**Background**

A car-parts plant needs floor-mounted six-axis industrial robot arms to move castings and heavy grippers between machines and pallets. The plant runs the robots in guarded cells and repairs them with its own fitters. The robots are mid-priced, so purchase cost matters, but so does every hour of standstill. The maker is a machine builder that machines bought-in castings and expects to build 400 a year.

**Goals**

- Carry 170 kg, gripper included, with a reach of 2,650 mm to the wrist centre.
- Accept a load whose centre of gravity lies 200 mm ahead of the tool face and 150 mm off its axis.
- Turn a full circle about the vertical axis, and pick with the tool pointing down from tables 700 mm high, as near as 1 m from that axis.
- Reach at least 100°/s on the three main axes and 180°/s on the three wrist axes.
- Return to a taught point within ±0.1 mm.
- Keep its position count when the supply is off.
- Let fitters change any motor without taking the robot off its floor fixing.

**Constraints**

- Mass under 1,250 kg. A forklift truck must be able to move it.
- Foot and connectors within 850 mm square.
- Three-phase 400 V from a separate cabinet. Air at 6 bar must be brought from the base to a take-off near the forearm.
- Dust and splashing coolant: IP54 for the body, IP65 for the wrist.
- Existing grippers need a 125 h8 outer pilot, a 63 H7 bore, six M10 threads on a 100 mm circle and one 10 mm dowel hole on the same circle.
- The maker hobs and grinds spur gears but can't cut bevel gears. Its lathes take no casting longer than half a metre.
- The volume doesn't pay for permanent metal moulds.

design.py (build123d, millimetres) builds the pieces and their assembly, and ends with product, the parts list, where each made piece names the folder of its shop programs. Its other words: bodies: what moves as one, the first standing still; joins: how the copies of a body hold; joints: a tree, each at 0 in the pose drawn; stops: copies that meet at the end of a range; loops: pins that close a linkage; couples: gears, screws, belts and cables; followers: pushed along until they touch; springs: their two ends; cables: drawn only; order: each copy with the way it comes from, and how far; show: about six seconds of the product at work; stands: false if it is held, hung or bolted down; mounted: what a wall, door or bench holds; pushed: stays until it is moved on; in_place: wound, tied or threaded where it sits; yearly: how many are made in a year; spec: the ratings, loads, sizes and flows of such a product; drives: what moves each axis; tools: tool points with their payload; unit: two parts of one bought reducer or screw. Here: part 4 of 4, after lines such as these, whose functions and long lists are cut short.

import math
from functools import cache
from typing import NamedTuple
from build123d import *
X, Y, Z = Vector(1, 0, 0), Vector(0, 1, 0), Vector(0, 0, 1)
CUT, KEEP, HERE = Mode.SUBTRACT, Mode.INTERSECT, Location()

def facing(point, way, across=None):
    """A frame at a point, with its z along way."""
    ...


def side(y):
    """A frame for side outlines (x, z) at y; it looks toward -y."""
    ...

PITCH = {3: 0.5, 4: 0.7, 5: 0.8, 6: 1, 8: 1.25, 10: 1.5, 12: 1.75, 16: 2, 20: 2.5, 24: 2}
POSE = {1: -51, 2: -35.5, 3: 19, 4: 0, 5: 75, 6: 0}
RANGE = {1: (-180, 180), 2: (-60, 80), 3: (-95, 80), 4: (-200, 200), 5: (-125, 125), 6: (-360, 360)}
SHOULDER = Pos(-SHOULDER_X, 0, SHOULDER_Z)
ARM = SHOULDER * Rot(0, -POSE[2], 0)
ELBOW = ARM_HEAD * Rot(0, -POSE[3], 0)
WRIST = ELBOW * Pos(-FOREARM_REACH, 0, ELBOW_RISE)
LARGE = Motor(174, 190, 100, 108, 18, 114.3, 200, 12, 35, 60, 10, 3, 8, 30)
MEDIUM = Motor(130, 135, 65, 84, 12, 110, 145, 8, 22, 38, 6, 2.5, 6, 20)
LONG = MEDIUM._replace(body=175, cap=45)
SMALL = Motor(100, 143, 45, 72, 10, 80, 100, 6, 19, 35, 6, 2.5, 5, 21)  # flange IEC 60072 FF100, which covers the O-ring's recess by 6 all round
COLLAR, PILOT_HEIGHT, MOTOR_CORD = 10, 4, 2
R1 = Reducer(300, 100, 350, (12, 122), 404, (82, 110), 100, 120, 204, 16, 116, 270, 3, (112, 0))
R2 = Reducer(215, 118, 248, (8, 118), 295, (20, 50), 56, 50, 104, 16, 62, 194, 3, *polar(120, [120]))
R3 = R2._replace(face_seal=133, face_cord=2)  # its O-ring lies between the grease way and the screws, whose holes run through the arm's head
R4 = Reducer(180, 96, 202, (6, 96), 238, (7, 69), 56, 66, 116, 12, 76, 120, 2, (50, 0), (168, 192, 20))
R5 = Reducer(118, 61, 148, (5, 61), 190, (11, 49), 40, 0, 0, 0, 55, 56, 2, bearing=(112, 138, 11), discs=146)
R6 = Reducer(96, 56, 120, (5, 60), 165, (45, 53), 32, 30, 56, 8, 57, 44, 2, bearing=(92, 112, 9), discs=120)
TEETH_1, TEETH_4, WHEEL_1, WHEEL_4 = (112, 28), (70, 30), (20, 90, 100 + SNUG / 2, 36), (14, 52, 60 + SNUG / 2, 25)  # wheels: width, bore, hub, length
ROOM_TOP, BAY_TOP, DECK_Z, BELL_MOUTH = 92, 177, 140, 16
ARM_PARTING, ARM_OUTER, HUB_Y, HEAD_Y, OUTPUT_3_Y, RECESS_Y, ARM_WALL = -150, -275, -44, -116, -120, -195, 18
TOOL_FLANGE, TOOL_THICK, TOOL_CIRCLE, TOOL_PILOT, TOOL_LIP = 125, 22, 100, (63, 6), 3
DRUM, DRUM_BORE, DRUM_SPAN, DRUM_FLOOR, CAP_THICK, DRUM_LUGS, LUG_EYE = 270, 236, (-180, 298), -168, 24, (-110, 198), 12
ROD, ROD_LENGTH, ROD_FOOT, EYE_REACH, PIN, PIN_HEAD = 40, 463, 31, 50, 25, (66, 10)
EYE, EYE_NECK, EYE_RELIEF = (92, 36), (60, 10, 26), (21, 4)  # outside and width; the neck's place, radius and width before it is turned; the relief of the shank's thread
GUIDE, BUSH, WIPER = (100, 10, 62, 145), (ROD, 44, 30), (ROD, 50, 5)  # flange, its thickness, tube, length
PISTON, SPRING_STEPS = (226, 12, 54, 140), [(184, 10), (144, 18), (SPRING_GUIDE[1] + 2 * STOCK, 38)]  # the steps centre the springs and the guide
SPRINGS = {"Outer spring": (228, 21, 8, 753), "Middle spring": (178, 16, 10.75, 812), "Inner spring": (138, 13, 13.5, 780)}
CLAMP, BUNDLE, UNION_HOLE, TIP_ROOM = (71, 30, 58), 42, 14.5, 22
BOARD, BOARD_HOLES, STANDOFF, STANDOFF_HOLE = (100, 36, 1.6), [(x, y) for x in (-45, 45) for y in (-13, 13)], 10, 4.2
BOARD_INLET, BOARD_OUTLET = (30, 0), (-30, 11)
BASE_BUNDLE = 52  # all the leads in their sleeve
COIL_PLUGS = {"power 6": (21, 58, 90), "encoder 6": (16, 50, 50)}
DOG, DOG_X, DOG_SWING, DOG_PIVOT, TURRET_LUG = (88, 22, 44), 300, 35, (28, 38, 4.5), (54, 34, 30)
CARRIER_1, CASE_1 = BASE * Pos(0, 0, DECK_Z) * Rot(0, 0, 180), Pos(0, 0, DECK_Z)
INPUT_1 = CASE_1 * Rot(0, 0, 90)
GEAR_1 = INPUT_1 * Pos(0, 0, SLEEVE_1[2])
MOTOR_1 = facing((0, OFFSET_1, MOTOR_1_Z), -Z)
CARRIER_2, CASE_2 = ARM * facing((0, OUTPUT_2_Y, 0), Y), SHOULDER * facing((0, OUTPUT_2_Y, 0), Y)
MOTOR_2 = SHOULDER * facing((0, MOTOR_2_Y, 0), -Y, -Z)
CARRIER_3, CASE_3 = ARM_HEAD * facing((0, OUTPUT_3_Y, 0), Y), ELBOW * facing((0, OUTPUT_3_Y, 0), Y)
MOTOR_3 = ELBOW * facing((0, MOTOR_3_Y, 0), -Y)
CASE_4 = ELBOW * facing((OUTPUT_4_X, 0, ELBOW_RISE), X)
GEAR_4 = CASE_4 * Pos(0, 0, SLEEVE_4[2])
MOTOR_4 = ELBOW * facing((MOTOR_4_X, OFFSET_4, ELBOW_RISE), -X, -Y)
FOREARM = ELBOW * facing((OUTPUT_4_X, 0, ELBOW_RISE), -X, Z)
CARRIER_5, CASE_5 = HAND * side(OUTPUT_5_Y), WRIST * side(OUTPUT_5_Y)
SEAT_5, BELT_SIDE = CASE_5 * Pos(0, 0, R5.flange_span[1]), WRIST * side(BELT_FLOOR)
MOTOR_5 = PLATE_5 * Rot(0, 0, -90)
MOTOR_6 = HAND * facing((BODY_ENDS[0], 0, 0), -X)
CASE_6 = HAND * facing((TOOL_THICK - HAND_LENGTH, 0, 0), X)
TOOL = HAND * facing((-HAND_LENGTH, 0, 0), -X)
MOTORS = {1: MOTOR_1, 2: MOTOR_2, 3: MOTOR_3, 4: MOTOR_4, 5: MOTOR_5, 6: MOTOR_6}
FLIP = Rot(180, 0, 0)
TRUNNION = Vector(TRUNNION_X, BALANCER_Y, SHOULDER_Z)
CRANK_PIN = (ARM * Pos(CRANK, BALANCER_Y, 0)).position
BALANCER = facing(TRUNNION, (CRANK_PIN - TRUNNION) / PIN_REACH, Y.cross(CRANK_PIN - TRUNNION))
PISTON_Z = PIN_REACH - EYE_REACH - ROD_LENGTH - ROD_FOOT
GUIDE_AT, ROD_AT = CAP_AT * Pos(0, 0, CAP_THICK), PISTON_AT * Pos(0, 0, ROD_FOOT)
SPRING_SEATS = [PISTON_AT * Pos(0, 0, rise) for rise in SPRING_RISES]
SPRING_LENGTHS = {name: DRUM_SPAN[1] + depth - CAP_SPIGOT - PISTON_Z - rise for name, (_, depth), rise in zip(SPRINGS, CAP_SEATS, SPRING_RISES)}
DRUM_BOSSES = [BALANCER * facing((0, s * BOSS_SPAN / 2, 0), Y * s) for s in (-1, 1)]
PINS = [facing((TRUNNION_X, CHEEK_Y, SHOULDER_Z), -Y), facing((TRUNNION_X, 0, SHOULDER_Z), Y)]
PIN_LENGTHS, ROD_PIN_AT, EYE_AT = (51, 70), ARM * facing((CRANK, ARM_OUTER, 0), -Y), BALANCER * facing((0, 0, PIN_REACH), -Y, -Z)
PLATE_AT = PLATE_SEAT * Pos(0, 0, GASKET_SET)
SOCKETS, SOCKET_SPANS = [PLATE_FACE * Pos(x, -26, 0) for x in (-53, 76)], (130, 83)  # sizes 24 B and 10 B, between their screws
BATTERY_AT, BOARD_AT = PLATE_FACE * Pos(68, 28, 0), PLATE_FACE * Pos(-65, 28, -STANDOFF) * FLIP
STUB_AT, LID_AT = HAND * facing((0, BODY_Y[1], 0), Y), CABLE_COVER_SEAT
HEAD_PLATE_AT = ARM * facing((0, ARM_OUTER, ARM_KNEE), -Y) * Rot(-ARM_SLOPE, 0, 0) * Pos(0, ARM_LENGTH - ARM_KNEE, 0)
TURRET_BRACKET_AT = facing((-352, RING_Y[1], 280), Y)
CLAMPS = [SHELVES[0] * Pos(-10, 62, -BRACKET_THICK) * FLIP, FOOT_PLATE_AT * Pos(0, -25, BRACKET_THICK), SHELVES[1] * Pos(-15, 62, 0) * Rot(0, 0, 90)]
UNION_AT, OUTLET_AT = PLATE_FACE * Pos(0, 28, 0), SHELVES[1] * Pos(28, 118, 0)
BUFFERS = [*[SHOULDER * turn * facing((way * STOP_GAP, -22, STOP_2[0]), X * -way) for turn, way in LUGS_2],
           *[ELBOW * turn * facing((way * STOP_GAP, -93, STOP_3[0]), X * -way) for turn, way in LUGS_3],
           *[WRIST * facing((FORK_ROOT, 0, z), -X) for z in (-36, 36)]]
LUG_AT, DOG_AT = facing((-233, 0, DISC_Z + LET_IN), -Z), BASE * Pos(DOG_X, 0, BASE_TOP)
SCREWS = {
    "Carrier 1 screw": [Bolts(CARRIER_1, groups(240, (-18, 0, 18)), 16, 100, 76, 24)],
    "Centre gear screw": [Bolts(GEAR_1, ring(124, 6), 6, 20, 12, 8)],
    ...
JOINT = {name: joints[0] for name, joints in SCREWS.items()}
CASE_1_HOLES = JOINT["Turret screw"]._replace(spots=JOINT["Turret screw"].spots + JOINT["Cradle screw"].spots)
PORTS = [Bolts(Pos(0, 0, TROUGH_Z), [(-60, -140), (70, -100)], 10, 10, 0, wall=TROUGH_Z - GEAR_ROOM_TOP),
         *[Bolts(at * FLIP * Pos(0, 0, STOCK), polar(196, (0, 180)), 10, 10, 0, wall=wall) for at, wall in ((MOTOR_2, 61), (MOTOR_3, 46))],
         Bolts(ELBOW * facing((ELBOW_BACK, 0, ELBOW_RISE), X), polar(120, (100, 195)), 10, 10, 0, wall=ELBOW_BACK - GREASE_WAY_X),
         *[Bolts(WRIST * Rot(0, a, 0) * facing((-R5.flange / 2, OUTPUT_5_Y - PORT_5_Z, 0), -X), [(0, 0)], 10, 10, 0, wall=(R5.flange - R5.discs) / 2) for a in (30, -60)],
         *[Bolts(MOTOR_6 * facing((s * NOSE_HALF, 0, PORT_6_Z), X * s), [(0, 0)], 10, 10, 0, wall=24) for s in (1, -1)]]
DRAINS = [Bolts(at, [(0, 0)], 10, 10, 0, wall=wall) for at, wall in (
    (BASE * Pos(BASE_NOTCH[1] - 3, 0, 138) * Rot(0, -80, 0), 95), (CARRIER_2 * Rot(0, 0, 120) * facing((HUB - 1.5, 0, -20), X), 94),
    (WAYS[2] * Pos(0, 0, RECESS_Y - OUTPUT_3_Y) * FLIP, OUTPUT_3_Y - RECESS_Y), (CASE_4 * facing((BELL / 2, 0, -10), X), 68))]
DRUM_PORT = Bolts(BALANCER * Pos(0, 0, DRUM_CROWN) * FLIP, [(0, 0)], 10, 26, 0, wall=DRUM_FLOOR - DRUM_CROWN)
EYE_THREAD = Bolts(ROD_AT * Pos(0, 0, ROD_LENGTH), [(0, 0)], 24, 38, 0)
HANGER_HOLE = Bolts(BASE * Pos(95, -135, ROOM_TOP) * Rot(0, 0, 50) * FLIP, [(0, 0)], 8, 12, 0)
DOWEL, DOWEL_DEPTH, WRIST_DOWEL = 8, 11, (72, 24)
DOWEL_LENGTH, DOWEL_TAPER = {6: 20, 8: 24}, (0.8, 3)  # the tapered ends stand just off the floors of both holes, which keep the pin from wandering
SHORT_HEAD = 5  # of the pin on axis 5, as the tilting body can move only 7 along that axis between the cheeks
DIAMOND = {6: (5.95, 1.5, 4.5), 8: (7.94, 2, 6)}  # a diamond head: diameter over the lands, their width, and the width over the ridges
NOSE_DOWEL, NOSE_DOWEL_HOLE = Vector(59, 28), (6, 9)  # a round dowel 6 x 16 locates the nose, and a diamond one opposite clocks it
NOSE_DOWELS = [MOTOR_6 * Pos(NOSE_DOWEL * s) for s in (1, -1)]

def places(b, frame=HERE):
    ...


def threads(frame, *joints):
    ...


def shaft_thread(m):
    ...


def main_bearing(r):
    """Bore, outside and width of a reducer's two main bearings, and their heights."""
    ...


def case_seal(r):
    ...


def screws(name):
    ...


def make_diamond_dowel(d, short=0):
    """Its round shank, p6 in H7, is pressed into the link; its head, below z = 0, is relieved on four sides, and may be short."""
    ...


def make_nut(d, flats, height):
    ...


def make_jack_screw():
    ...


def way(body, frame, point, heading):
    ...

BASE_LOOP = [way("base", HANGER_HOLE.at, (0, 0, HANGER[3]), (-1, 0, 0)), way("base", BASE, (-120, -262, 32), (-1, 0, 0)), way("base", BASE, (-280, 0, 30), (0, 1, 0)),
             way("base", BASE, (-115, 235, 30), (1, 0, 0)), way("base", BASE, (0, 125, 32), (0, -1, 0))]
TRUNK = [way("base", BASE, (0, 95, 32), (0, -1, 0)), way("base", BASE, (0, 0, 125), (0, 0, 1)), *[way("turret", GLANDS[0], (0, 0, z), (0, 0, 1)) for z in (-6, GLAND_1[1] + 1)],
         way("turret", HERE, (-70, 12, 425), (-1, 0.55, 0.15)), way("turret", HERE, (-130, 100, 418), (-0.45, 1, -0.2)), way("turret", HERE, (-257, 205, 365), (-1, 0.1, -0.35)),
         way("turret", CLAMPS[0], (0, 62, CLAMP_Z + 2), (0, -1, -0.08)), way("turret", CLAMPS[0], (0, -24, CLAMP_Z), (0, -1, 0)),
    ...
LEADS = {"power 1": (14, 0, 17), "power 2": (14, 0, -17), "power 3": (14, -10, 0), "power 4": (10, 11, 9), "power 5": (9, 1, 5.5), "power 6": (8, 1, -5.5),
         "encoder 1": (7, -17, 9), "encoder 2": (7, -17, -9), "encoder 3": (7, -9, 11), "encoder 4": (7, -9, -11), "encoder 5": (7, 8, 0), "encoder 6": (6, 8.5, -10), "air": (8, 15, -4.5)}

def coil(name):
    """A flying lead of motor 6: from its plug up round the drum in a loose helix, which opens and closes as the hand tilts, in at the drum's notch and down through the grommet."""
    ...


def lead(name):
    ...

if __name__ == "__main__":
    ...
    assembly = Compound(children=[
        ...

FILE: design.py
        NOSE_DOWELS[1] * facing((0, 0, 0), -Z, NOSE_DOWEL) * make_diamond_dowel(6),  # Nose diamond dowel-1
        *screws("Carrier 1 screw"),  # Carrier 1 screw
        *screws("Centre gear screw"),  # Centre gear screw
        *screws("Turret screw"),  # Turret screw
        *screws("Cradle screw"),  # Cradle screw
        *screws("Large motor screw"),  # Large motor screw
        *screws("Large shaft screw"),  # Large shaft screw
        *screws("Carrier 2 screw"),  # Carrier 2 screw
        *screws("Case 2 screw"),  # Case 2 screw
        *screws("Carrier 3 screw"),  # Carrier 3 screw
        *screws("Case 3 screw"),  # Case 3 screw
        *screws("Case 4 screw"),  # Case 4 screw
        *screws("Roll gear screw"),  # Roll gear screw
        *screws("Roll motor screw"),  # Roll motor screw
        *screws("Medium shaft screw"),  # Medium shaft screw
        *screws("Forearm screw"),  # Forearm screw
        *screws("Wrist screw"),  # Wrist screw
        *screws("Case 5 screw"),  # Case 5 screw
        *screws("Carrier 5 screw"),  # Carrier 5 screw
        *screws("Pitch motor screw"),  # Pitch motor screw
        *screws("Motor plate screw"),  # Motor plate screw
        *screws("Tension block screw"),  # Tension block screw
        JOINT["Jack screw"].at * Pos(0, 0, JOINT["Jack screw"].grip) * make_jack_screw(),  # Jack screw-1
        JOINT["Jack screw"].at * make_nut(6, 10, 5.2),  # Jack nut-1
        *screws("Pulley screw"),  # Pulley screw
        *screws("Belt cover screw"),  # Belt cover screw
        *screws("Cable cover screw"),  # Cable cover screw
        *screws("Trunnion screw"),  # Trunnion screw
        *screws("Lid screw"),  # Lid screw
        *screws("Nose screw"),  # Nose screw
        *screws("Small motor screw"),  # Small motor screw
        *screws("Small shaft screw"),  # Small shaft screw
        *screws("Case 6 screw"),  # Case 6 screw
        *screws("Reducer 6 screw"),  # Reducer 6 screw
        *screws("Flange screw"),  # Flange screw
        *screws("Cap screw"),  # Cap screw
        *screws("Guide screw"),  # Guide screw
        *screws("Piston screw"),  # Piston screw
        *screws("Pin screw"),  # Pin screw
        *screws("Rod pin screw"),  # Rod pin screw
        *screws("Lug screw"),  # Lug screw
        *screws("Dog screw"),  # Dog screw
        *screws("Pad screw"),  # Pad screw
        *screws("Gland screw"),  # Gland screw
        *screws("Plug foot screw"),  # Plug foot screw
        *screws("Coil guide screw"),  # Coil guide screw
        *screws("Plate screw"),  # Plate screw
        *screws("Socket screw"),  # Socket screw
        *screws("Battery screw"),  # Battery screw
        *screws("Outlet screw"),  # Outlet screw
        *screws("Board screw"),  # Board screw
        *screws("Earth screw"),  # Earth screw
        *screws("Bracket screw"),  # Bracket screw
        *screws("Clamp screw"),  # Clamp screw
    ])


# ---------------------------------------------------------------- the product

def every(name, *which):
    """The copies of a screw: all, or those of some of its joints."""
    numbers = [k for k, b in enumerate(SCREWS[name + " screw"]) for _ in b.spots]
    return [f"{name} screw-{n + 1}" for n, k in enumerate(numbers) if not which or k in which]


def one(*names):
    return [name + "-1" for name in names]


def some(name, *numbers):
    return [f"{name}-{n}" for n in numbers]


def out(at):
    return Axis.Z.located(at).direction


def put(copies, at, travel=60):
    return {"put": [copies] if isinstance(copies, str) else copies, "from": out(at), "travel": travel}


def drive_in(name, k=0):
    b = SCREWS[name + " screw"][k]
    return put(every(name, k), b.at, b.length + b.sunk + 2)


def slip_in(name):
    """Screws that lie close along a tube come in from the side."""
    b = JOINT[name + " screw"]
    return [{"put": [copy], "path": [out(at) * (b.length + 2), (at.position - b.at.position) * 2]} for copy, at in zip(every(name), places(b))]


def group(name, first, *steps):
    return {"group": name, "steps": [{"put": first}, *steps]}


def housing(axis):
    """The parts of a motor that stand still."""
    size, n = MOTOR_COPY[axis]
    return [f"{size} {part}-{n}" for part in ("stator", "brake", "encoder")] + some(size + " motor bearing", 2 * n - 1, 2 * n)


def rotor(axis):
    return "{} rotor-{}".format(*MOTOR_COPY[axis])


def motor_seal(axis):
    return "{} motor seal-{}".format(*MOTOR_COPY[axis])


def sealed_motor(axis, *steps):
    return group(f"motor {axis}", [*housing(axis), rotor(axis)], put(motor_seal(axis), MOTORS[axis], 70), *steps)


def case(axis):
    return [f"Reducer {axis} case-1", *some(f"Reducer {axis} bearing", 1, 2)]


def sealed_reducer(axis, at, *more):
    return group(f"reducer {axis}", [*case(axis), f"Reducer {axis} carrier-1", *more], put(f"Case seal {axis}-1", at, 90), put(f"Face seal {axis}-1", at * FLIP, 10))


def hinge(name, on, moves, at, axis=None):
    limits = {"range": [end - POSE[axis] for end in RANGE[axis]]} if axis else {}
    return {"name": name, "type": "hinge", "on": on, "moves": moves, "at": at.position, "axis": out(at), **limits}


def made(material, finish, *names, **more):
    return {name: {"folder": name.lower().replace(" ", "_"), "material": material, "finish": finish, **more} for name in names}


def bought(what, finish, grams, material="steel", **more):
    return {"bought": what, "finish": finish, "material": material, "grams": grams, **more}


def motor_pieces(size, m, rating, grams):
    what = f"AC servo motor 400 V {rating}, with shaft seal, 24 V brake, {'safety-rated ' * (m is LARGE)}absolute encoder and thermal protector"
    shares = {"stator": 0.62, "rotor": 0.22, "brake": 0.1, "encoder": 0.04, "motor bearing": 0.01}
    pieces = {f"{size} {part}": bought(what, BLACK if part in ("stator", "encoder") else "steel", grams * share) for part, share in shares.items()}
    pieces[size + " rotor"]["threads"] = threads(HERE, shaft_thread(m))
    return pieces


def reducer_pieces(axis, r, what, grams, finish, case_grams=(), **tapped_parts):
    bore, outside, width, _ = main_bearing(r)
    steel_ring = lambda small, large, span: round(0.0053 * (large ** 2 - small ** 2) * (span[1] - span[0]))
    shares = {"case": steel_ring(r.carrier, r.body, r.body_span) + steel_ring(r.body, r.flange, r.flange_span), "input": 0.015 * grams, "bearing": steel_ring(bore, outside, (0, width))}
    shares.update(case_grams)
    shares["carrier"] = grams - sum(shares.values()) - shares["bearing"]
    pieces = {f"Reducer {axis} {part}": bought(what, finish if part in ("case", "cap") else "steel", share, threads=tapped_parts.get(part, [])) for part, share in shares.items()}
    return {**pieces, f"Case seal {axis}": {"bought": "ORING {}x{}".format(*case_seal(r))}, f"Face seal {axis}": {"bought": f"ORING {r.face_seal}x{r.face_cord or r.cord}"}}


def bearing_pieces(name, what, grams):
    return {f"{name} bearing {race}": bought(what, "steel", grams / 2) for race in ("inner", "outer")}


YELLOW, DARK, BLACK = "#f5b70a paint", "#23252b paint", "#141414 paint"
MOTOR_COPY = {1: ("Large", 1), 2: ("Large", 2), 3: ("Large", 3), 4: ("Long", 1), 5: ("Medium", 1), 6: ("Small", 1)}
UNDER_PLUGS = [(at * Pos(0, 0, -16)).position for port in (*PORTS, *DRAINS) for at in places(port)]
GREASE_FLOWS = [(UNDER_PLUGS[inlet], UNDER_PLUGS[outlet]) for inlet, outlet in ((1, 12), (3, 13), (4, 14), (7, 15), (9, 8), (11, 10))]  # the inlet is the port far from the drain
ROD_TRAVEL = [DRUM_FLOOR + PISTON[1] - PISTON_Z, DRUM_SPAN[1] + CAP_THICK + GUIDE[1] - GUIDE[3] - PISTON_Z - PISTON[3] + PISTON[1]]

product = {
    "name": "Six-axis industrial robot arm, 170 kg, 2650 mm",
    "yearly": 400,
    "pieces": {
        **made("ductile iron", DARK, "Base"),
        **made("ductile iron", YELLOW, "Turret", "Lower arm", "Elbow housing", "Forearm", "Wrist fork", "Tilting body", "Nose", "Balancer drum"),
        **made("ductile iron", "blackened steel", "Piston"),
        **made("aluminium A356", YELLOW, "Belt cover", "Cable cover"),
        **made("case-hardening steel 16MnCr5", "steel", "Centre gear", "Roll gear", "Swing pinion", "Roll pinion"),
        **made("alloy steel 42CrMo4", "blackened steel", "Tool flange"),
        **made("alloy steel 42CrMo4", "blackened steel", "Rod eye",
               threads=[{"male": True, "d": EYE_THREAD.size, "pitch": PITCH[EYE_THREAD.size], "from": [EYE_REACH + EYE_RELIEF[1], 0, 0], "to": [EYE_REACH + EYE_THREAD.length, 0, 0]}]),
        **made("case-hardening steel 16MnCr5", "blackened steel", "Near trunnion pin", "Far trunnion pin", "Rod pin"),
        **made("steel C45", YELLOW, "Drum cap"),
        **made("steel C45", "blackened steel", "Guide tube", "Turret lug", "Stop dog", "Dog pivot", "Tension block", "Wrist trunnion", "Thrust ring", "Large end washer", "Small end washer"),
        **made("structural steel S355", "blackened steel", "Base tube", "Forearm tube", "Spring guide", "Motor plate"),
        **made("hardened shaft steel", "chrome", "Pull rod", threads=threads(ROD_AT, JOINT["Piston screw"], EYE_THREAD)),
        **made("acetal (POM)", "white plastic", "Tube liner"),
        **made("PA12", "white plastic", "Coil drum", "Coil liner"),
        **made("mild steel S235", BLACK, "Connector plate", "Turret bracket", "Elbow bracket", "Foot plate", "Head plate"),
        **made("mild steel S235", YELLOW, "Body lid"),
        **made("rubber NBR", "black rubber", "Belt gasket", "Cable gasket", "Plate gasket", "Lid gasket"),
        **made("spring steel", BLACK, *SPRINGS),
        **made("FR4", "green", "Battery board"),
        **motor_pieces("Large", LARGE, "5.5 kW, 35 N m at 1500 rpm, 3200 rpm at most", 32000),
        **motor_pieces("Long", LONG, "2.9 kW, 18.6 N m at 1500 rpm, 3200 rpm at most", 14500),
        **motor_pieces("Medium", MEDIUM, "1.8 kW, 11.5 N m at 1500 rpm, 4500 rpm at most, M17 sockets", 11000),
        **motor_pieces("Small", SMALL, "2 kW, 6.4 N m at 3000 rpm, 6000 rpm at most, flying leads 1.45 and 1.3 m", 7000),
        **{size + " motor seal": {"bought": f"ORING {round(m.pilot)}x{MOTOR_CORD}"} for size, m in (("Large", LARGE), ("Long", LONG), ("Small", SMALL))},
        **reducer_pieces(1, R1, "hollow cycloidal reducer, flange 404, 37.5:1", 68000, DARK, case=threads(CASE_1, CASE_1_HOLES), input=threads(INPUT_1, JOINT["Centre gear screw"])),
        **reducer_pieces(2, R2, "cycloidal reducer, flange 295, 164:1, through-bolted", 44000, "blackened steel", case=threads(CASE_2, JOINT["Case 2 screw"])),
        **reducer_pieces(3, R3, "cycloidal reducer, flange 295, 160:1", 44000, YELLOW, carrier=threads(CARRIER_3, JOINT["Carrier 3 screw"])),
        **reducer_pieces(4, R4, "hollow cycloidal reducer, flange 238, 37.5:1, 980 N m, tapered-roller main bearings, tilting moment 7500 N m", 24000, YELLOW,
                         carrier=threads(CASE_4, JOINT["Forearm screw"]), input=threads(CASE_4, JOINT["Roll gear screw"])),
        **reducer_pieces(5, R5, "sealed cycloidal reducer with input shaft and side grease ports, flange 190, 62:1, 1000 N m, 2500 to start and stop, 5000 at most", 11000, YELLOW, {"case": 4300},
                         case=threads(CASE_5, JOINT["Case 5 screw"], *PORTS[4:6]), input=threads(HERE, shaft_thread(MEDIUM))),
        **reducer_pieces(6, R6, "cycloidal reducer, flange 165 with four flats, 115:1, 500 N m, 1250 to start and stop, 2500 at most", 5800, YELLOW, {"case": 1500, "cap": 400},
                         case=threads(CASE_6, JOINT["Case 6 screw"], JOINT["Reducer 6 screw"]), carrier=threads(CASE_6, JOINT["Flange screw"])),
        **bearing_pieces("Centre", "ball bearing 61820", 310),
        **bearing_pieces("Roll", "ball bearing 61812", 110),
        **bearing_pieces("Wrist", "sealed ball bearing 61912-2RS", 200),
        "Wrist circlip": bought("circlip DIN 471 60x2", "blackened steel", 13, "spring steel", flexible=True),
        "Centre seal": bought("lip seal 80x100x10", "black rubber", 40, "rubber NBR"),
        "Roll seal": bought("lip seal 45x60x7", "black rubber", 15, "rubber NBR"),
        **bearing_pieces("Drum", "spherical roller bearing BS2-2205, 25x52x23, sealed on its outer side", 310),
        **bearing_pieces("Eye", "sealed spherical roller bearing BS2-2207-2RS, 35x72x28", 520),
        "Eye circlip": bought("circlip DIN 472 72x2.5", "blackened steel", 18, "spring steel", flexible=True),
        "Shim washer": bought("shim washer DIN 988 25x35x1.5", "steel", 6),
        "Rod bush": bought("self-lubricating wrapped bronze bush 40x44x30, PTFE-lined", "bronze", 65, "bronze"),
        "Rod wiper": bought("rod wiper seal 40x50x5, metal-cased", "black rubber", 10, "rubber NBR"),
        "Stop pad": bought("polyurethane stop buffer 52x28x24 on a steel back", "black rubber", 190, "rubber"),
        "Turret gland": bought("split flanged cable gland 100, IP65, with a rubber insert for 13 leads", "black plastic", 210, "PA6"),
        "Elbow gland": bought("split flanged cable gland 60, IP65, with a rubber insert for 4 leads", "black plastic", 75, "PA6"),
        "Forearm seal": bought("split compression seal 105x30 for 4 leads, IP65", "black rubber", 290, "rubber NBR"),
        "Trunnion grommet": bought("split cable grommet 30 for 2 leads", "black rubber", 18, "rubber NBR"),
        "Wrist power plug": bought("keyed in-line plug and socket M17 on a foot, 630 V 20 A, power, brake and earth", "nickel", 90, "zinc"),
        "Wrist signal plug": bought("keyed in-line plug and socket M12 on a foot, 8 contacts, screened", "nickel", 50, "zinc"),
        "Motor pulley": bought("flanged timing pulley 28-5MGT-25, bored and keyed", "steel", 300),
        "Reducer pulley": bought("timing pulley 56-5MGT-25, bored and keyed", "steel", 1130),
        "Belt": bought("toothed belt 650-5MGT-25", "black rubber", 65, "rubber"),
        "Buffer": bought("polyurethane stop buffer 30x16 with M8 stud", "black rubber", 30, "rubber", threads=[{"male": True, "d": 8, "pitch": 1.25, "from": [0, 0, 0], "to": [0, 0, -10]}]),
        "Grease nipple": bought("grease nipple DIN 71412 M6", "blackened steel", 3, threads=[{"male": True, "d": 6, "pitch": 1, "from": [0, 0, 0], "to": [0, 0, -5]}]),
        "Harness clamp": bought("two-part cable clamp 42, DIN 3015 group 5", "black plastic", 80, "PP"),
        "Harness hanger": bought("rubber-lined two-part clamp 52 with M8 stud", "zinc steel", 100, threads=[{"male": True, "d": 8, "pitch": 1.25, "from": [0, 0, 0], "to": [0, 0, -HANGER_HOLE.length]}]),
        "Power socket": bought("heavy-duty socket 24 B with flange gasket, 500 V 40 A power, brake and earth contacts", "grey paint", 380, "aluminium"),
        "Signal socket": bought("heavy-duty socket 10 B with flange gasket, 42 signal contacts", "grey paint", 190, "aluminium"),
        "Battery box": bought("sealed battery box with lid and one lithium cell ER17505, 3.6 V", "black plastic", 70, "ABS"),
        "Air union": bought("bulkhead union for 8 mm air tube, M14x1", "nickel", 22, "brass", threads=[{"male": True, "d": 14, "pitch": 1, "from": [0, 0, 0], "to": [0, 0, -15]}]),
        "Union nut": bought("panel nut M14x1", "nickel", 4, "brass", threads=[{"male": False, "d": 14, "pitch": 1, "from": [0, 0, 0], "to": [0, 0, 4]}]),
        "Air outlet": bought("connector block with two push-in ports for 8 mm air tube", BLACK, 40, "aluminium"),
        "Spring washer": bought("spring washer DIN 127 M8", "nickel", 2),
        "Earth washer": {"bought": "ISO7089 M8"},
        "Standoff": {"bought": f"STANDOFF M3x{STANDOFF}"},
        "Grease plug": {"bought": "ISO4026 M10x10", "finish": "blackened steel"},
        "Drain plug": {"bought": "ISO4026 M10x10", "finish": YELLOW},
        "Dowel": bought(f"hardened diamond locating pin {DOWEL}x{DOWEL_LENGTH[DOWEL]}, shank p6, head {DIAMOND[DOWEL][0]}", "steel", 7),
        "Short dowel": bought(f"hardened diamond locating pin {DOWEL}, shank p6, head {DIAMOND[DOWEL][0]}x{SHORT_HEAD}", "steel", 6),
        "Nose dowel": {"bought": "ISO2338 6x16"},
        "Nose diamond dowel": bought(f"hardened diamond locating pin 6x{DOWEL_LENGTH[6]}, shank p6, head {DIAMOND[6][0]}", "steel", 3),
        "Jack screw": {"bought": "ISO4017 M6x35"},
        "Jack nut": {"bought": "ISO4032 M6"},
        **{name: {"bought": f"ISO4762 M{b.size}x{b.length}", "finish": YELLOW if name.split(" screw")[0] in ("Carrier 3", "Case 3", "Forearm", "Wrist", "Nose") else "blackened steel"} for name, b in JOINT.items() if name != "Jack screw"},
    },
    "bodies": {
        "base": ["Base-1"],
        "dog": ["Stop dog-1"],
        "turret": [*one("Turret", "Turret lug", "Turret gland", "Turret bracket", "Case seal 1", "Case seal 2", "Centre bearing outer", "Centre seal", "Near trunnion pin", "Far trunnion pin", "Harness clamp"),
                   *case(1), *case(2), *housing(1), *housing(2), motor_seal(1), motor_seal(2), *some("Drum bearing inner", 1, 2), *some("Shim washer", 1, 2), *some("Grease nipple", 1, 2), *some("Buffer", 1, 2), *some("Grease plug", 1, 2, 3, 4),
                   *every("Turret"), *every("Cradle"), *every("Large motor", 0, 1), *every("Case 2"), *every("Pin", 0, 1), *every("Lug"), *every("Gland", 0), *every("Bracket", 0), *every("Clamp", 0)],
        "centre gear": [*one("Centre gear", "Reducer 1 input", "Centre bearing inner"), *every("Centre gear")],
        "rotor 1": [rotor(1), *one("Swing pinion", "Large end washer"), *every("Large shaft", 0)],
        "rotor 2": [rotor(2), "Reducer 2 input-1", *every("Large shaft", 1)],
        "arm": [*one("Lower arm", "Foot plate", "Head plate", "Reducer 2 carrier", "Reducer 3 carrier", "Face seal 2", "Face seal 3", "Rod pin", "Eye bearing inner", "Thrust ring"), "Harness clamp-2", *some("Dowel", 2, 3), *some("Drain plug", 1, 2),
                *every("Carrier 2"), *every("Carrier 3"), *every("Rod pin"), *every("Bracket", 1, 2), *every("Clamp", 1)],
        "drum": [*one("Balancer drum", "Drum cap", "Guide tube", "Rod wiper", *SPRINGS), "Grease plug-13", *some("Rod bush", 1, 2), *some("Drum bearing outer", 1, 2), *every("Cap"), *every("Guide")],
        "rod": [*one("Pull rod", "Piston", "Spring guide", "Rod eye", "Eye bearing outer", "Eye circlip"), *every("Piston")],
        "elbow": [*one("Elbow housing", "Elbow bracket", "Elbow gland", "Case seal 3", "Case seal 4", "Roll bearing outer", "Roll seal"), "Harness clamp-3", "Air outlet-1", *every("Outlet"), *case(3), *case(4), *housing(3), *housing(4),
                  motor_seal(3), motor_seal(4), *some("Buffer", 3, 4), *some("Grease plug", 5, 6, 7, 8), *every("Case 3"), *every("Case 4"), *every("Large motor", 2), *every("Roll motor"),
                  *every("Gland", 1), *every("Bracket", 3), *every("Clamp", 2)],
        "rotor 3": [rotor(3), "Reducer 3 input-1", *every("Large shaft", 2)],
        "roll gear": [*one("Roll gear", "Reducer 4 input", "Roll bearing inner"), *every("Roll gear")],
        "rotor 4": [rotor(4), *one("Roll pinion", "Small end washer"), *every("Medium shaft")],
        "forearm": [*one("Forearm", "Forearm tube", "Reducer 4 carrier", "Face seal 4", "Wrist fork", "Belt gasket", "Belt cover", "Cable gasket", "Cable cover", "Motor plate", "Tension block", "Jack nut", "Belt", "Wrist bearing outer"),
                    *case(5), *one("Case seal 5", "Forearm seal", "Lid gasket", "Body lid", "Wrist power plug", "Wrist signal plug", "Coil liner"), *every("Coil guide", 1),
                    "Drain plug-3", *housing(5), *some("Buffer", 5, 6), *some("Grease plug", 9, 10), *some("Dowel", 4, 5),
                    *[copy for name in ("Forearm", "Wrist", "Case 5", "Pitch motor", "Motor plate", "Tension block", "Jack", "Belt cover", "Cable cover", "Lid", "Plug foot") for copy in every(name)]],
        "pulley": [*one("Reducer pulley", "Reducer 5 input"), "Small end washer-3", *every("Pulley", 1)],
        "rotor 5": [rotor(5), "Motor pulley-1", "Small end washer-2", *every("Pulley", 0)],
        "hand": [*one("Tilting body", "Trunnion grommet", "Coil drum", "Nose", "Wrist trunnion", "Wrist bearing inner", "Wrist circlip", "Reducer 5 carrier", "Face seal 5", "Case seal 6", "Reducer 6 cap", "Short dowel"), *case(6), *housing(6), *some("Grease plug", 11, 12),
                 motor_seal(6), *one("Nose dowel", "Nose diamond dowel"), *every("Coil guide", 0), *[copy for name in ("Carrier 5", "Trunnion", "Nose", "Small motor", "Case 6", "Reducer 6") for copy in every(name)]],
        "rotor 6": [rotor(6), "Reducer 6 input-1", *every("Small shaft")],
        "flange": [*one("Tool flange", "Reducer 6 carrier", "Face seal 6"), "Dowel-6", *every("Flange")],
    },
    # The reducers locate the shafts, so the outer rings of the three thin ball bearings slide in their seats.
    "joins": [[a, b, "press"] for a, b in (
        ("Base tube-1", "Base-1"), ("Tube liner-1", "Base tube-1"), ("Forearm tube-1", "Forearm-1"), ("Centre seal-1", "Turret-1"), ("Roll seal-1", "Elbow housing-1"),
        ("Centre bearing inner-1", "Centre gear-1"), ("Roll bearing inner-1", "Roll gear-1"), ("Spring guide-1", "Piston-1"),
        ("Trunnion grommet-1", "Wrist trunnion-1"), ("Forearm seal-1", "Forearm-1"), ("Rod wiper-1", "Guide tube-1"), ("Wrist bearing inner-1", "Wrist trunnion-1"),
        *[(copy, "Guide tube-1") for copy in some("Rod bush", 1, 2)], *[(copy, "Balancer drum-1") for copy in some("Drum bearing outer", 1, 2)], ("Eye bearing outer-1", "Rod eye-1"),
        *[(copy, "Connector plate-1") for copy in some("Standoff", 1, 2, 3, 4)], *[(copy, "Tilting body-1") for copy in one("Nose dowel", "Nose diamond dowel", "Short dowel")],
        *zip(some("Dowel", *range(1, 7)), one("Base", "Lower arm", "Lower arm", "Forearm", "Forearm", "Tool flange")))],
    "joints": [
        hinge("axis 1", "base", "turret", Pos(0, 0, DECK_Z + R1.length / 2), 1),
        hinge("axis 2", "turret", "arm", SHOULDER * side(0), 2),
        hinge("axis 3", "arm", "elbow", ELBOW * side(OUTPUT_3_Y / 2), 3),
        hinge("axis 4", "elbow", "forearm", FOREARM * Pos(0, 0, -R4.length / 2), 4),
        hinge("axis 5", "forearm", "hand", WRIST * side(0), 5),
        hinge("axis 6", "hand", "flange", TOOL * Pos(0, 0, -TOOL_THICK - R6.length / 2), 6),
        hinge("centre gear", "turret", "centre gear", GEAR_1),
        hinge("roll gear", "elbow", "roll gear", GEAR_4),
        hinge("pulley", "forearm", "pulley", BELT_SIDE),
        *[hinge(f"rotor {k}", on, f"rotor {k}", MOTORS[k] * (HERE if k == 5 else FLIP)) for k, on in zip(MOTORS, ("turret", "turret", "elbow", "elbow", "forearm", "hand"))],
        hinge("drum", "turret", "drum", facing(TRUNNION, Y)),
        {"name": "rod", "type": "slide", "on": "drum", "moves": "rod", "at": GUIDE_AT.position, "axis": out(BALANCER), "range": ROD_TRAVEL},
        {**hinge("dog", "base", "dog", DOG_AT), "range": [-DOG_SWING, DOG_SWING]},
    ],
    "stops": [*[{"joint": "dog", "at": s * DOG_SWING, "between": ["Stop dog-1", copy]} for s, copy in zip((-1, 1), some("Stop pad", 1, 2))],
              *[{"joint": "rod", "at": end, "between": one("Piston", other)} for end, other in zip(ROD_TRAVEL, ("Balancer drum", "Guide tube"))]],
    "loops": [{"between": ["rod", "arm"], "at": CRANK_PIN, "axis": Y}],
    "followers": [{"joint": "dog", "between": ["Stop dog-1", "Turret lug-1"], "pushed": True}],
    "couples": [
        *[{"follows": follower, "drive": f"axis {k}", "ratio": ratio, "between": one(f"Reducer {k} input", f"Reducer {k} carrier"), "unit": True}
          for k, follower, ratio in ((1, "centre gear", -37.5), (2, "rotor 2", -164), (3, "rotor 3", 160), (4, "roll gear", -37.5), (5, "pulley", 62), (6, "rotor 6", -115))],
        {"follows": "rotor 1", "drive": "centre gear", "ratio": -TEETH_1[0] / TEETH_1[1], "between": one("Swing pinion", "Centre gear")},
        {"follows": "rotor 4", "drive": "roll gear", "ratio": -TEETH_4[0] / TEETH_4[1], "between": one("Roll pinion", "Roll gear")},
        {"follows": "rotor 5", "drive": "pulley", "between": one("Motor pulley", "Reducer pulley"), "belt": "Belt-1"},
    ],
    # Through gearing of 80% efficiency the six motors hold 4200, 4590, 4480, 1300, 1140 and 590 N m for good.
    # Axes 1 to 3: rated and peak are the reducers' life and starting torques. With 170 kg on the flange and the forearm level, axis 3 carries 3690 N m, and the balancer
    # leaves axis 2 with 3580 to 3780 N m at every angle, of 9100 at full reach. The load at the wrist's largest allowed offset adds 380 N m to both, which the motors still hold.
    "drives": [{"joint": f"axis {k}", "by": [housing(k)[0], rotor(k)], "rated": rated, "peak": peak, "speed": speed, "brake": True}
               for k, rated, peak, speed in ((1, 3100, 7800, 120), (2, 3700, 9300, 110), (3, 3700, 9300, 120), (4, 943, 2000, 205), (5, 943, 1900, 215), (6, 485, 1000, 305))],
    "tools": [{"on": "Tool flange-1", "at": TOOL.position, "payload_kg": 170}],
    "springs": [{"copy": copy, "from": ["rod", at.position], "to": ["drum", (at * Pos(0, 0, length)).position]} for copy, at, length in zip(one(*SPRINGS), SPRING_SEATS, SPRING_LENGTHS.values())],

    # Supply rails; the cabinet stands apart and is left out:
    #   motor power  three-phase 400 V from the cabinet's six fused drives, at the power socket: 15 A rated and 38 A peak on each of motors 1 to 3 (4 mm2 cores),
    #                9 A and 23 A on motor 4 (1.5 mm2), 6.5 A and 17 A on motors 5 and 6 (1 mm2, M17 plugs); leads "power 1" to "power 6"
    #   brakes       24 V, 6 A in all, from one safe output of each drive, at the power socket; a pair of 0.5 mm2 in each power lead
    #   encoders     5 V, 0.2 A each, and serial data with the motor's temperature to each drive's feedback input, at the signal socket; leads "encoder 1" to "encoder 6"
    #   backup       3.6 V, under 1 mA, from the battery box through the battery board's fuse and diodes to the signal socket, and on in each encoder lead
    #   earth        the M8 screw on the base's foot; a lead from the power socket to a second one under the deck, and a core in each power lead
    #   air          6 bar for the tool, from the union on the connector plate to the outlet on the elbow
    # By the safety-rated encoders of motors 2 and 3 the cabinet limits angle and speed of their axes.
    # The stop buttons on cabinet and pendant take the torque off all drives and drop the brakes, through two channels. The arm has no fans and no other sensors.
    "cables": [
        *[lead(name) for name in LEADS], *[coil(name) for name in COIL_PLUGS],
        *[{"d": BUNDLE - 1, "finish": "#9a9fa3 plastic", "through": loop} for loop in (TRUNK[6:13], TRUNK[14:19])],
        {"d": BASE_BUNDLE - 1, "finish": "#9a9fa3 plastic", "through": BASE_LOOP},
        {"d": 3, "finish": "red plastic", "through": [way("base", BATTERY_AT, (0, 0, 0), (0, 0, -1)), way("base", BATTERY_AT, (-52, 14, -52), (-1, 0, 0)), way("base", BOARD_AT, (*BOARD_INLET, BOARD[2]), (0, 0, -1))]},
        {"d": 5, "finish": "black plastic", "through": [way("base", BOARD_AT, (*BOARD_OUTLET, BOARD[2]), (0, 0, 1)), way("base", BOARD_AT, (50, 28, 42), (1, 0.1, 0)), way("base", SOCKETS[1], (-10, 14, -20), (0, 0, 1))]},
        {"d": 5, "finish": "green plastic", "through": [way("base", SOCKETS[0], (-50, 0, -20), (0, 0, -1)), way("base", SCREWS["Earth screw"][1].at, (6.5, 0, 6), (-1, 0, 0))]},  # earth; its ring lug is left off
    ],
    # The harness is drawn in before its split glands and clamps, the connector plate and the wrist's lids are shut.
    # Reducer 5 and then the empty tilting body go in between the cheeks from the front, and aside onto their seats. Motor 6's flying leads are then fed out through the hollow trunnion, one plug after the other, and drawn on as the motor follows.
    "order": [
        group("base", ["Base-1"], put("Harness hanger-1", FLIP, 110), put("Earth washer-2", FLIP, 100), put("Spring washer-2", FLIP, 100), drive_in("Earth", 1)),
        {"put": ["@base"]}, put(one("Base tube", "Dowel"), HERE), put("Tube liner-1", HERE, 240),
        sealed_reducer(1, CASE_1, "Reducer 1 input-1"), put("@reducer 1", HERE, 220), drive_in("Carrier 1"),
        put("Centre gear-1", HERE, 90), drive_in("Centre gear"), put(one("Centre bearing inner", "Centre bearing outer"), HERE),
        put("Grease plug-14", DRAINS[0].at, 15), put(some("Stop pad", 1, 2), HERE), drive_in("Pad"), drive_in("Pad", 1),
        put("Stop dog-1", HERE), put("Dog pivot-1", HERE), drive_in("Dog"), put("Earth washer-1", HERE), put("Spring washer-1", HERE), drive_in("Earth"),
        group("turret", ["Turret-1"], put("Centre seal-1", FLIP, 90), put("Turret lug-1", FLIP), drive_in("Lug")),
        put("@turret", HERE, 140), drive_in("Turret"), drive_in("Cradle"), put(some("Grease plug", 1, 2), HERE, 15), put("Turret gland-1", HERE), drive_in("Gland"),
        sealed_motor(1, put("Swing pinion-1", MOTOR_1), put("Large end washer-1", MOTOR_1), drive_in("Large shaft")),
        put("@motor 1", HERE, 90), drive_in("Large motor"),
        put("Buffer-1", BUFFERS[0], 15), put("Buffer-2", BUFFERS[1], 15),
        sealed_reducer(2, CASE_2),
        group("foot clamp", ["Foot plate-1"], put("Harness clamp-2", CLAMPS[1]), drive_in("Clamp", 1)),
        group("lower arm", ["Lower arm-1"], put("Drain plug-1", DRAINS[1].at, 15), put("Drain plug-2", DRAINS[2].at, 15), put(some("Dowel", 2, 3), CASE_2),
              put("@reducer 2", CASE_2), drive_in("Carrier 2"), put("@foot clamp", ARM * FLIP, 200), drive_in("Bracket", 1)),
        put("@lower arm", MOTOR_2, 140), drive_in("Case 2"), put(some("Grease plug", 3, 4), CASE_2, 15),
        sealed_motor(2, put("Reducer 2 input-1", MOTOR_2), drive_in("Large shaft", 1)), put("@motor 2", CASE_2, 90), drive_in("Large motor", 1),
        sealed_reducer(3, CASE_3), sealed_reducer(4, CASE_4, "Reducer 4 input-1"),
        group("drive 4", ["@reducer 4"], put("Roll gear-1", CASE_4), drive_in("Roll gear"), put(one("Roll bearing inner", "Roll bearing outer"), CASE_4)),
        sealed_motor(3, put("Reducer 3 input-1", MOTOR_3), drive_in("Large shaft", 2)),
        sealed_motor(4, put("Roll pinion-1", MOTOR_4), put("Small end washer-1", MOTOR_4), drive_in("Medium shaft")),
        group("elbow clamp", ["Elbow bracket-1"], put("Harness clamp-3", CLAMPS[2]), drive_in("Clamp", 2), put("Air outlet-1", OUTLET_AT), drive_in("Outlet")),
        group("elbow", ["Elbow housing-1"], put("Roll seal-1", FOREARM, 100), put("@drive 4", FOREARM, 100), drive_in("Case 4"),
              put("Buffer-3", BUFFERS[2], 15), put("Buffer-4", BUFFERS[3], 15), put("@reducer 3", MOTOR_3, 140), drive_in("Case 3"),
              put(some("Grease plug", 5, 6), CASE_3, 15), put(some("Grease plug", 7, 8), CASE_4, 15), put("@elbow clamp", ELBOW, 80), drive_in("Bracket", 3),
              put("Elbow gland-1", CASE_4, 20), drive_in("Gland", 1), put("@motor 4", CASE_4, 70), drive_in("Roll motor"), put("@motor 3", CASE_3, 90), drive_in("Large motor", 2)),
        put("@elbow", CASE_3), drive_in("Carrier 3"), put("Head plate-1", HEAD_PLATE_AT), drive_in("Bracket", 2),
        group("forearm", ["Forearm-1"], put(["Forearm tube-1", "Dowel-4"], CASE_4, 80), put(["Dowel-5", "Forearm seal-1"], FOREARM), put("Drain plug-3", DRAINS[3].at, 15)),
        put("@forearm", FOREARM, 180), *slip_in("Forearm"),
        sealed_reducer(6, CASE_6, "Reducer 6 cap-1"),
        sealed_motor(6, put("Reducer 6 input-1", MOTOR_6), drive_in("Small shaft")),
        group("flange", ["Tool flange-1"], put("Dowel-6", CASE_6)),
        group("drive 6", ["@reducer 6"], drive_in("Case 6"), put("Nose-1", CASE_6), drive_in("Reducer 6"), put("@motor 6", CASE_6), drive_in("Small motor"), put("@flange", TOOL), drive_in("Flange"),
              put("Grease plug-11", PORTS[6].at, 15), put("Grease plug-12", PORTS[7].at, 15)),
        group("body", ["Tilting body-1"], put(one("Nose dowel", "Nose diamond dowel"), TOOL), put("Short dowel-1", CASE_5)),
        sealed_reducer(5, CASE_5, "Reducer 5 input-1"),
        group("motor 5", [*housing(5), rotor(5)], put("Motor plate-1", MOTOR_5), drive_in("Pitch motor"), put("Motor pulley-1", MOTOR_5), put("Small end washer-2", MOTOR_5), drive_in("Pulley")),
        group("tensioner", ["Tension block-1"], put("Jack nut-1", JOINT["Jack screw"].at), drive_in("Jack")),
        group("trunnion", ["Wrist trunnion-1"], put(one("Wrist bearing inner", "Wrist bearing outer"), STUB_AT * FLIP), put("Wrist circlip-1", STUB_AT * FLIP)),
        group("wrist", ["Wrist fork-1"], put(some("Buffer", 5, 6), FOREARM, 15), {"put": ["@reducer 5"], "path": [Y * 45, out(FOREARM) * 220]}, drive_in("Case 5"),
              {"put": ["@body"], "path": [Y * (SHORT_HEAD + 1), out(FOREARM) * 220]}, drive_in("Carrier 5"), put("@trunnion", STUB_AT), drive_in("Trunnion"),
              put("@drive 6", TOOL, 200), drive_in("Nose"), put("Trunnion grommet-1", STUB_AT), put(one("Coil drum", "Coil liner"), STUB_AT), drive_in("Coil guide"), drive_in("Coil guide", 1),
              put(one("Wrist power plug", "Wrist signal plug"), STUB_AT), drive_in("Plug foot"), drive_in("Plug foot", 1),
              put("Reducer pulley-1", CASE_5), put("Small end washer-3", CASE_5), drive_in("Pulley", 1), put("@motor 5", CASE_5, 250), put("@tensioner", CASE_5), drive_in("Tension block"),
              {"put": ["Belt-1"], "in_place": "wound"},  # slipped over the flangeless pulley with the motor slid forward
              drive_in("Motor plate"), put("Grease plug-9", PORTS[4].at, 15), put("Grease plug-10", PORTS[5].at, 15),
              put("Belt gasket-1", CASE_5), put("Belt cover-1", CASE_5), drive_in("Belt cover")),
        put("@wrist", FOREARM), *slip_in("Wrist"),
        group("rod", ["Piston-1"], put("Spring guide-1", BALANCER, 120), put("Pull rod-1", BALANCER, 110), drive_in("Piston")),
        group("guide", ["Guide tube-1"], put("Rod bush-1", BALANCER), put("Rod bush-2", BALANCER * FLIP), put("Rod wiper-1", BALANCER)),
        group("eye", ["Rod eye-1"], put(one("Eye bearing inner", "Eye bearing outer"), EYE_AT), put("Eye circlip-1", EYE_AT)),
        group("balancer", ["Balancer drum-1"], *[put([f"Drum bearing {race}-{n}" for race in ("inner", "outer")], at) for n, at in enumerate(DRUM_BOSSES, 1)], put("@rod", BALANCER, 460),
              *[put(copy, BALANCER, 480) for copy in one(*SPRINGS)], put("Drum cap-1", BALANCER, 100), drive_in("Cap"), put("@guide", BALANCER, 220), drive_in("Guide"), put("@eye", BALANCER),
              put("Thrust ring-1", EYE_AT * FLIP)),
        put("@balancer", BALANCER * FLIP, 600), put(some("Shim washer", 1, 2), HERE, 110),
        *[step for k, copy in enumerate(one("Near trunnion pin", "Far trunnion pin")) for step in (put(copy, PINS[k], PIN_LENGTHS[k] + 5), drive_in("Pin", k))],
        put("Rod pin-1", ROD_PIN_AT, 130), drive_in("Rod pin"),
        put("Grease nipple-1", PINS[0], 15), put("Grease nipple-2", PINS[1], 15), put("Grease plug-13", DRUM_PORT.at, 15),
        group("turret clamp", ["Turret bracket-1"], put("Harness clamp-1", CLAMPS[0]), drive_in("Clamp")), put("@turret clamp", TURRET_BRACKET_AT, 110), drive_in("Bracket"),
        group("connectors", ["Connector plate-1"], put(some("Standoff", 1, 2, 3, 4), PLATE_AT), put("Battery board-1", BOARD_AT), drive_in("Board"),
              put("Air union-1", PLATE_AT), put("Union nut-1", BOARD_AT), put(one("Power socket", "Signal socket", "Battery box"), PLATE_AT), drive_in("Socket"), drive_in("Socket", 1), drive_in("Battery")),
        put("Plate gasket-1", PLATE_AT), put("@connectors", PLATE_AT), drive_in("Plate"),
        put("Cable gasket-1", STUB_AT), put("Cable cover-1", STUB_AT), drive_in("Cable cover"), put("Lid gasket-1", LID_AT), put("Body lid-1", LID_AT), drive_in("Lid"),
    ],
    "show": [
        {"move": {"axis 2": 80, "axis 3": -22, "axis 5": -26}, "seconds": 1.2},
        {"move": {"axis 2": 35, "axis 3": -25, "axis 5": 21, "axis 6": 90}, "seconds": 0.9},
        {"move": {"axis 1": 110, "axis 4": 120, "axis 5": -30, "axis 6": 200}, "seconds": 1.4},
        {"move": {"axis 2": 70, "axis 3": -10, "axis 4": 0, "axis 5": -28, "axis 6": 90}, "seconds": 1.1},
        {"move": {f"axis {k}": 0 for k in POSE}, "seconds": 1.5},
    ],
    "stands": False,
    "mounted": ["Base-1"],  # by eight M20 anchors, inside a guarded cell
    "spec": {"grams": 1092000, "volts": 400, "ip": 54, "mates": [["Tool flange-1", f"PCD {TOOL_CIRCLE}"]], "loads": [{"on": "Tool flange-1", "newtons": 1670, "way": [0, 0, -1]}],
             "flows": [{"of": "air", "bar": 6, "in": (UNION_AT * Pos(0, 0, 14)).position, "out": (OUTLET_AT * Pos(0, 18, JOINT["Outlet screw"].grip / 2)).position, "bore": 5},
                       *[{"of": "grease", "in": inlet, "out": outlet} for inlet, outlet in GREASE_FLOWS]]},
}
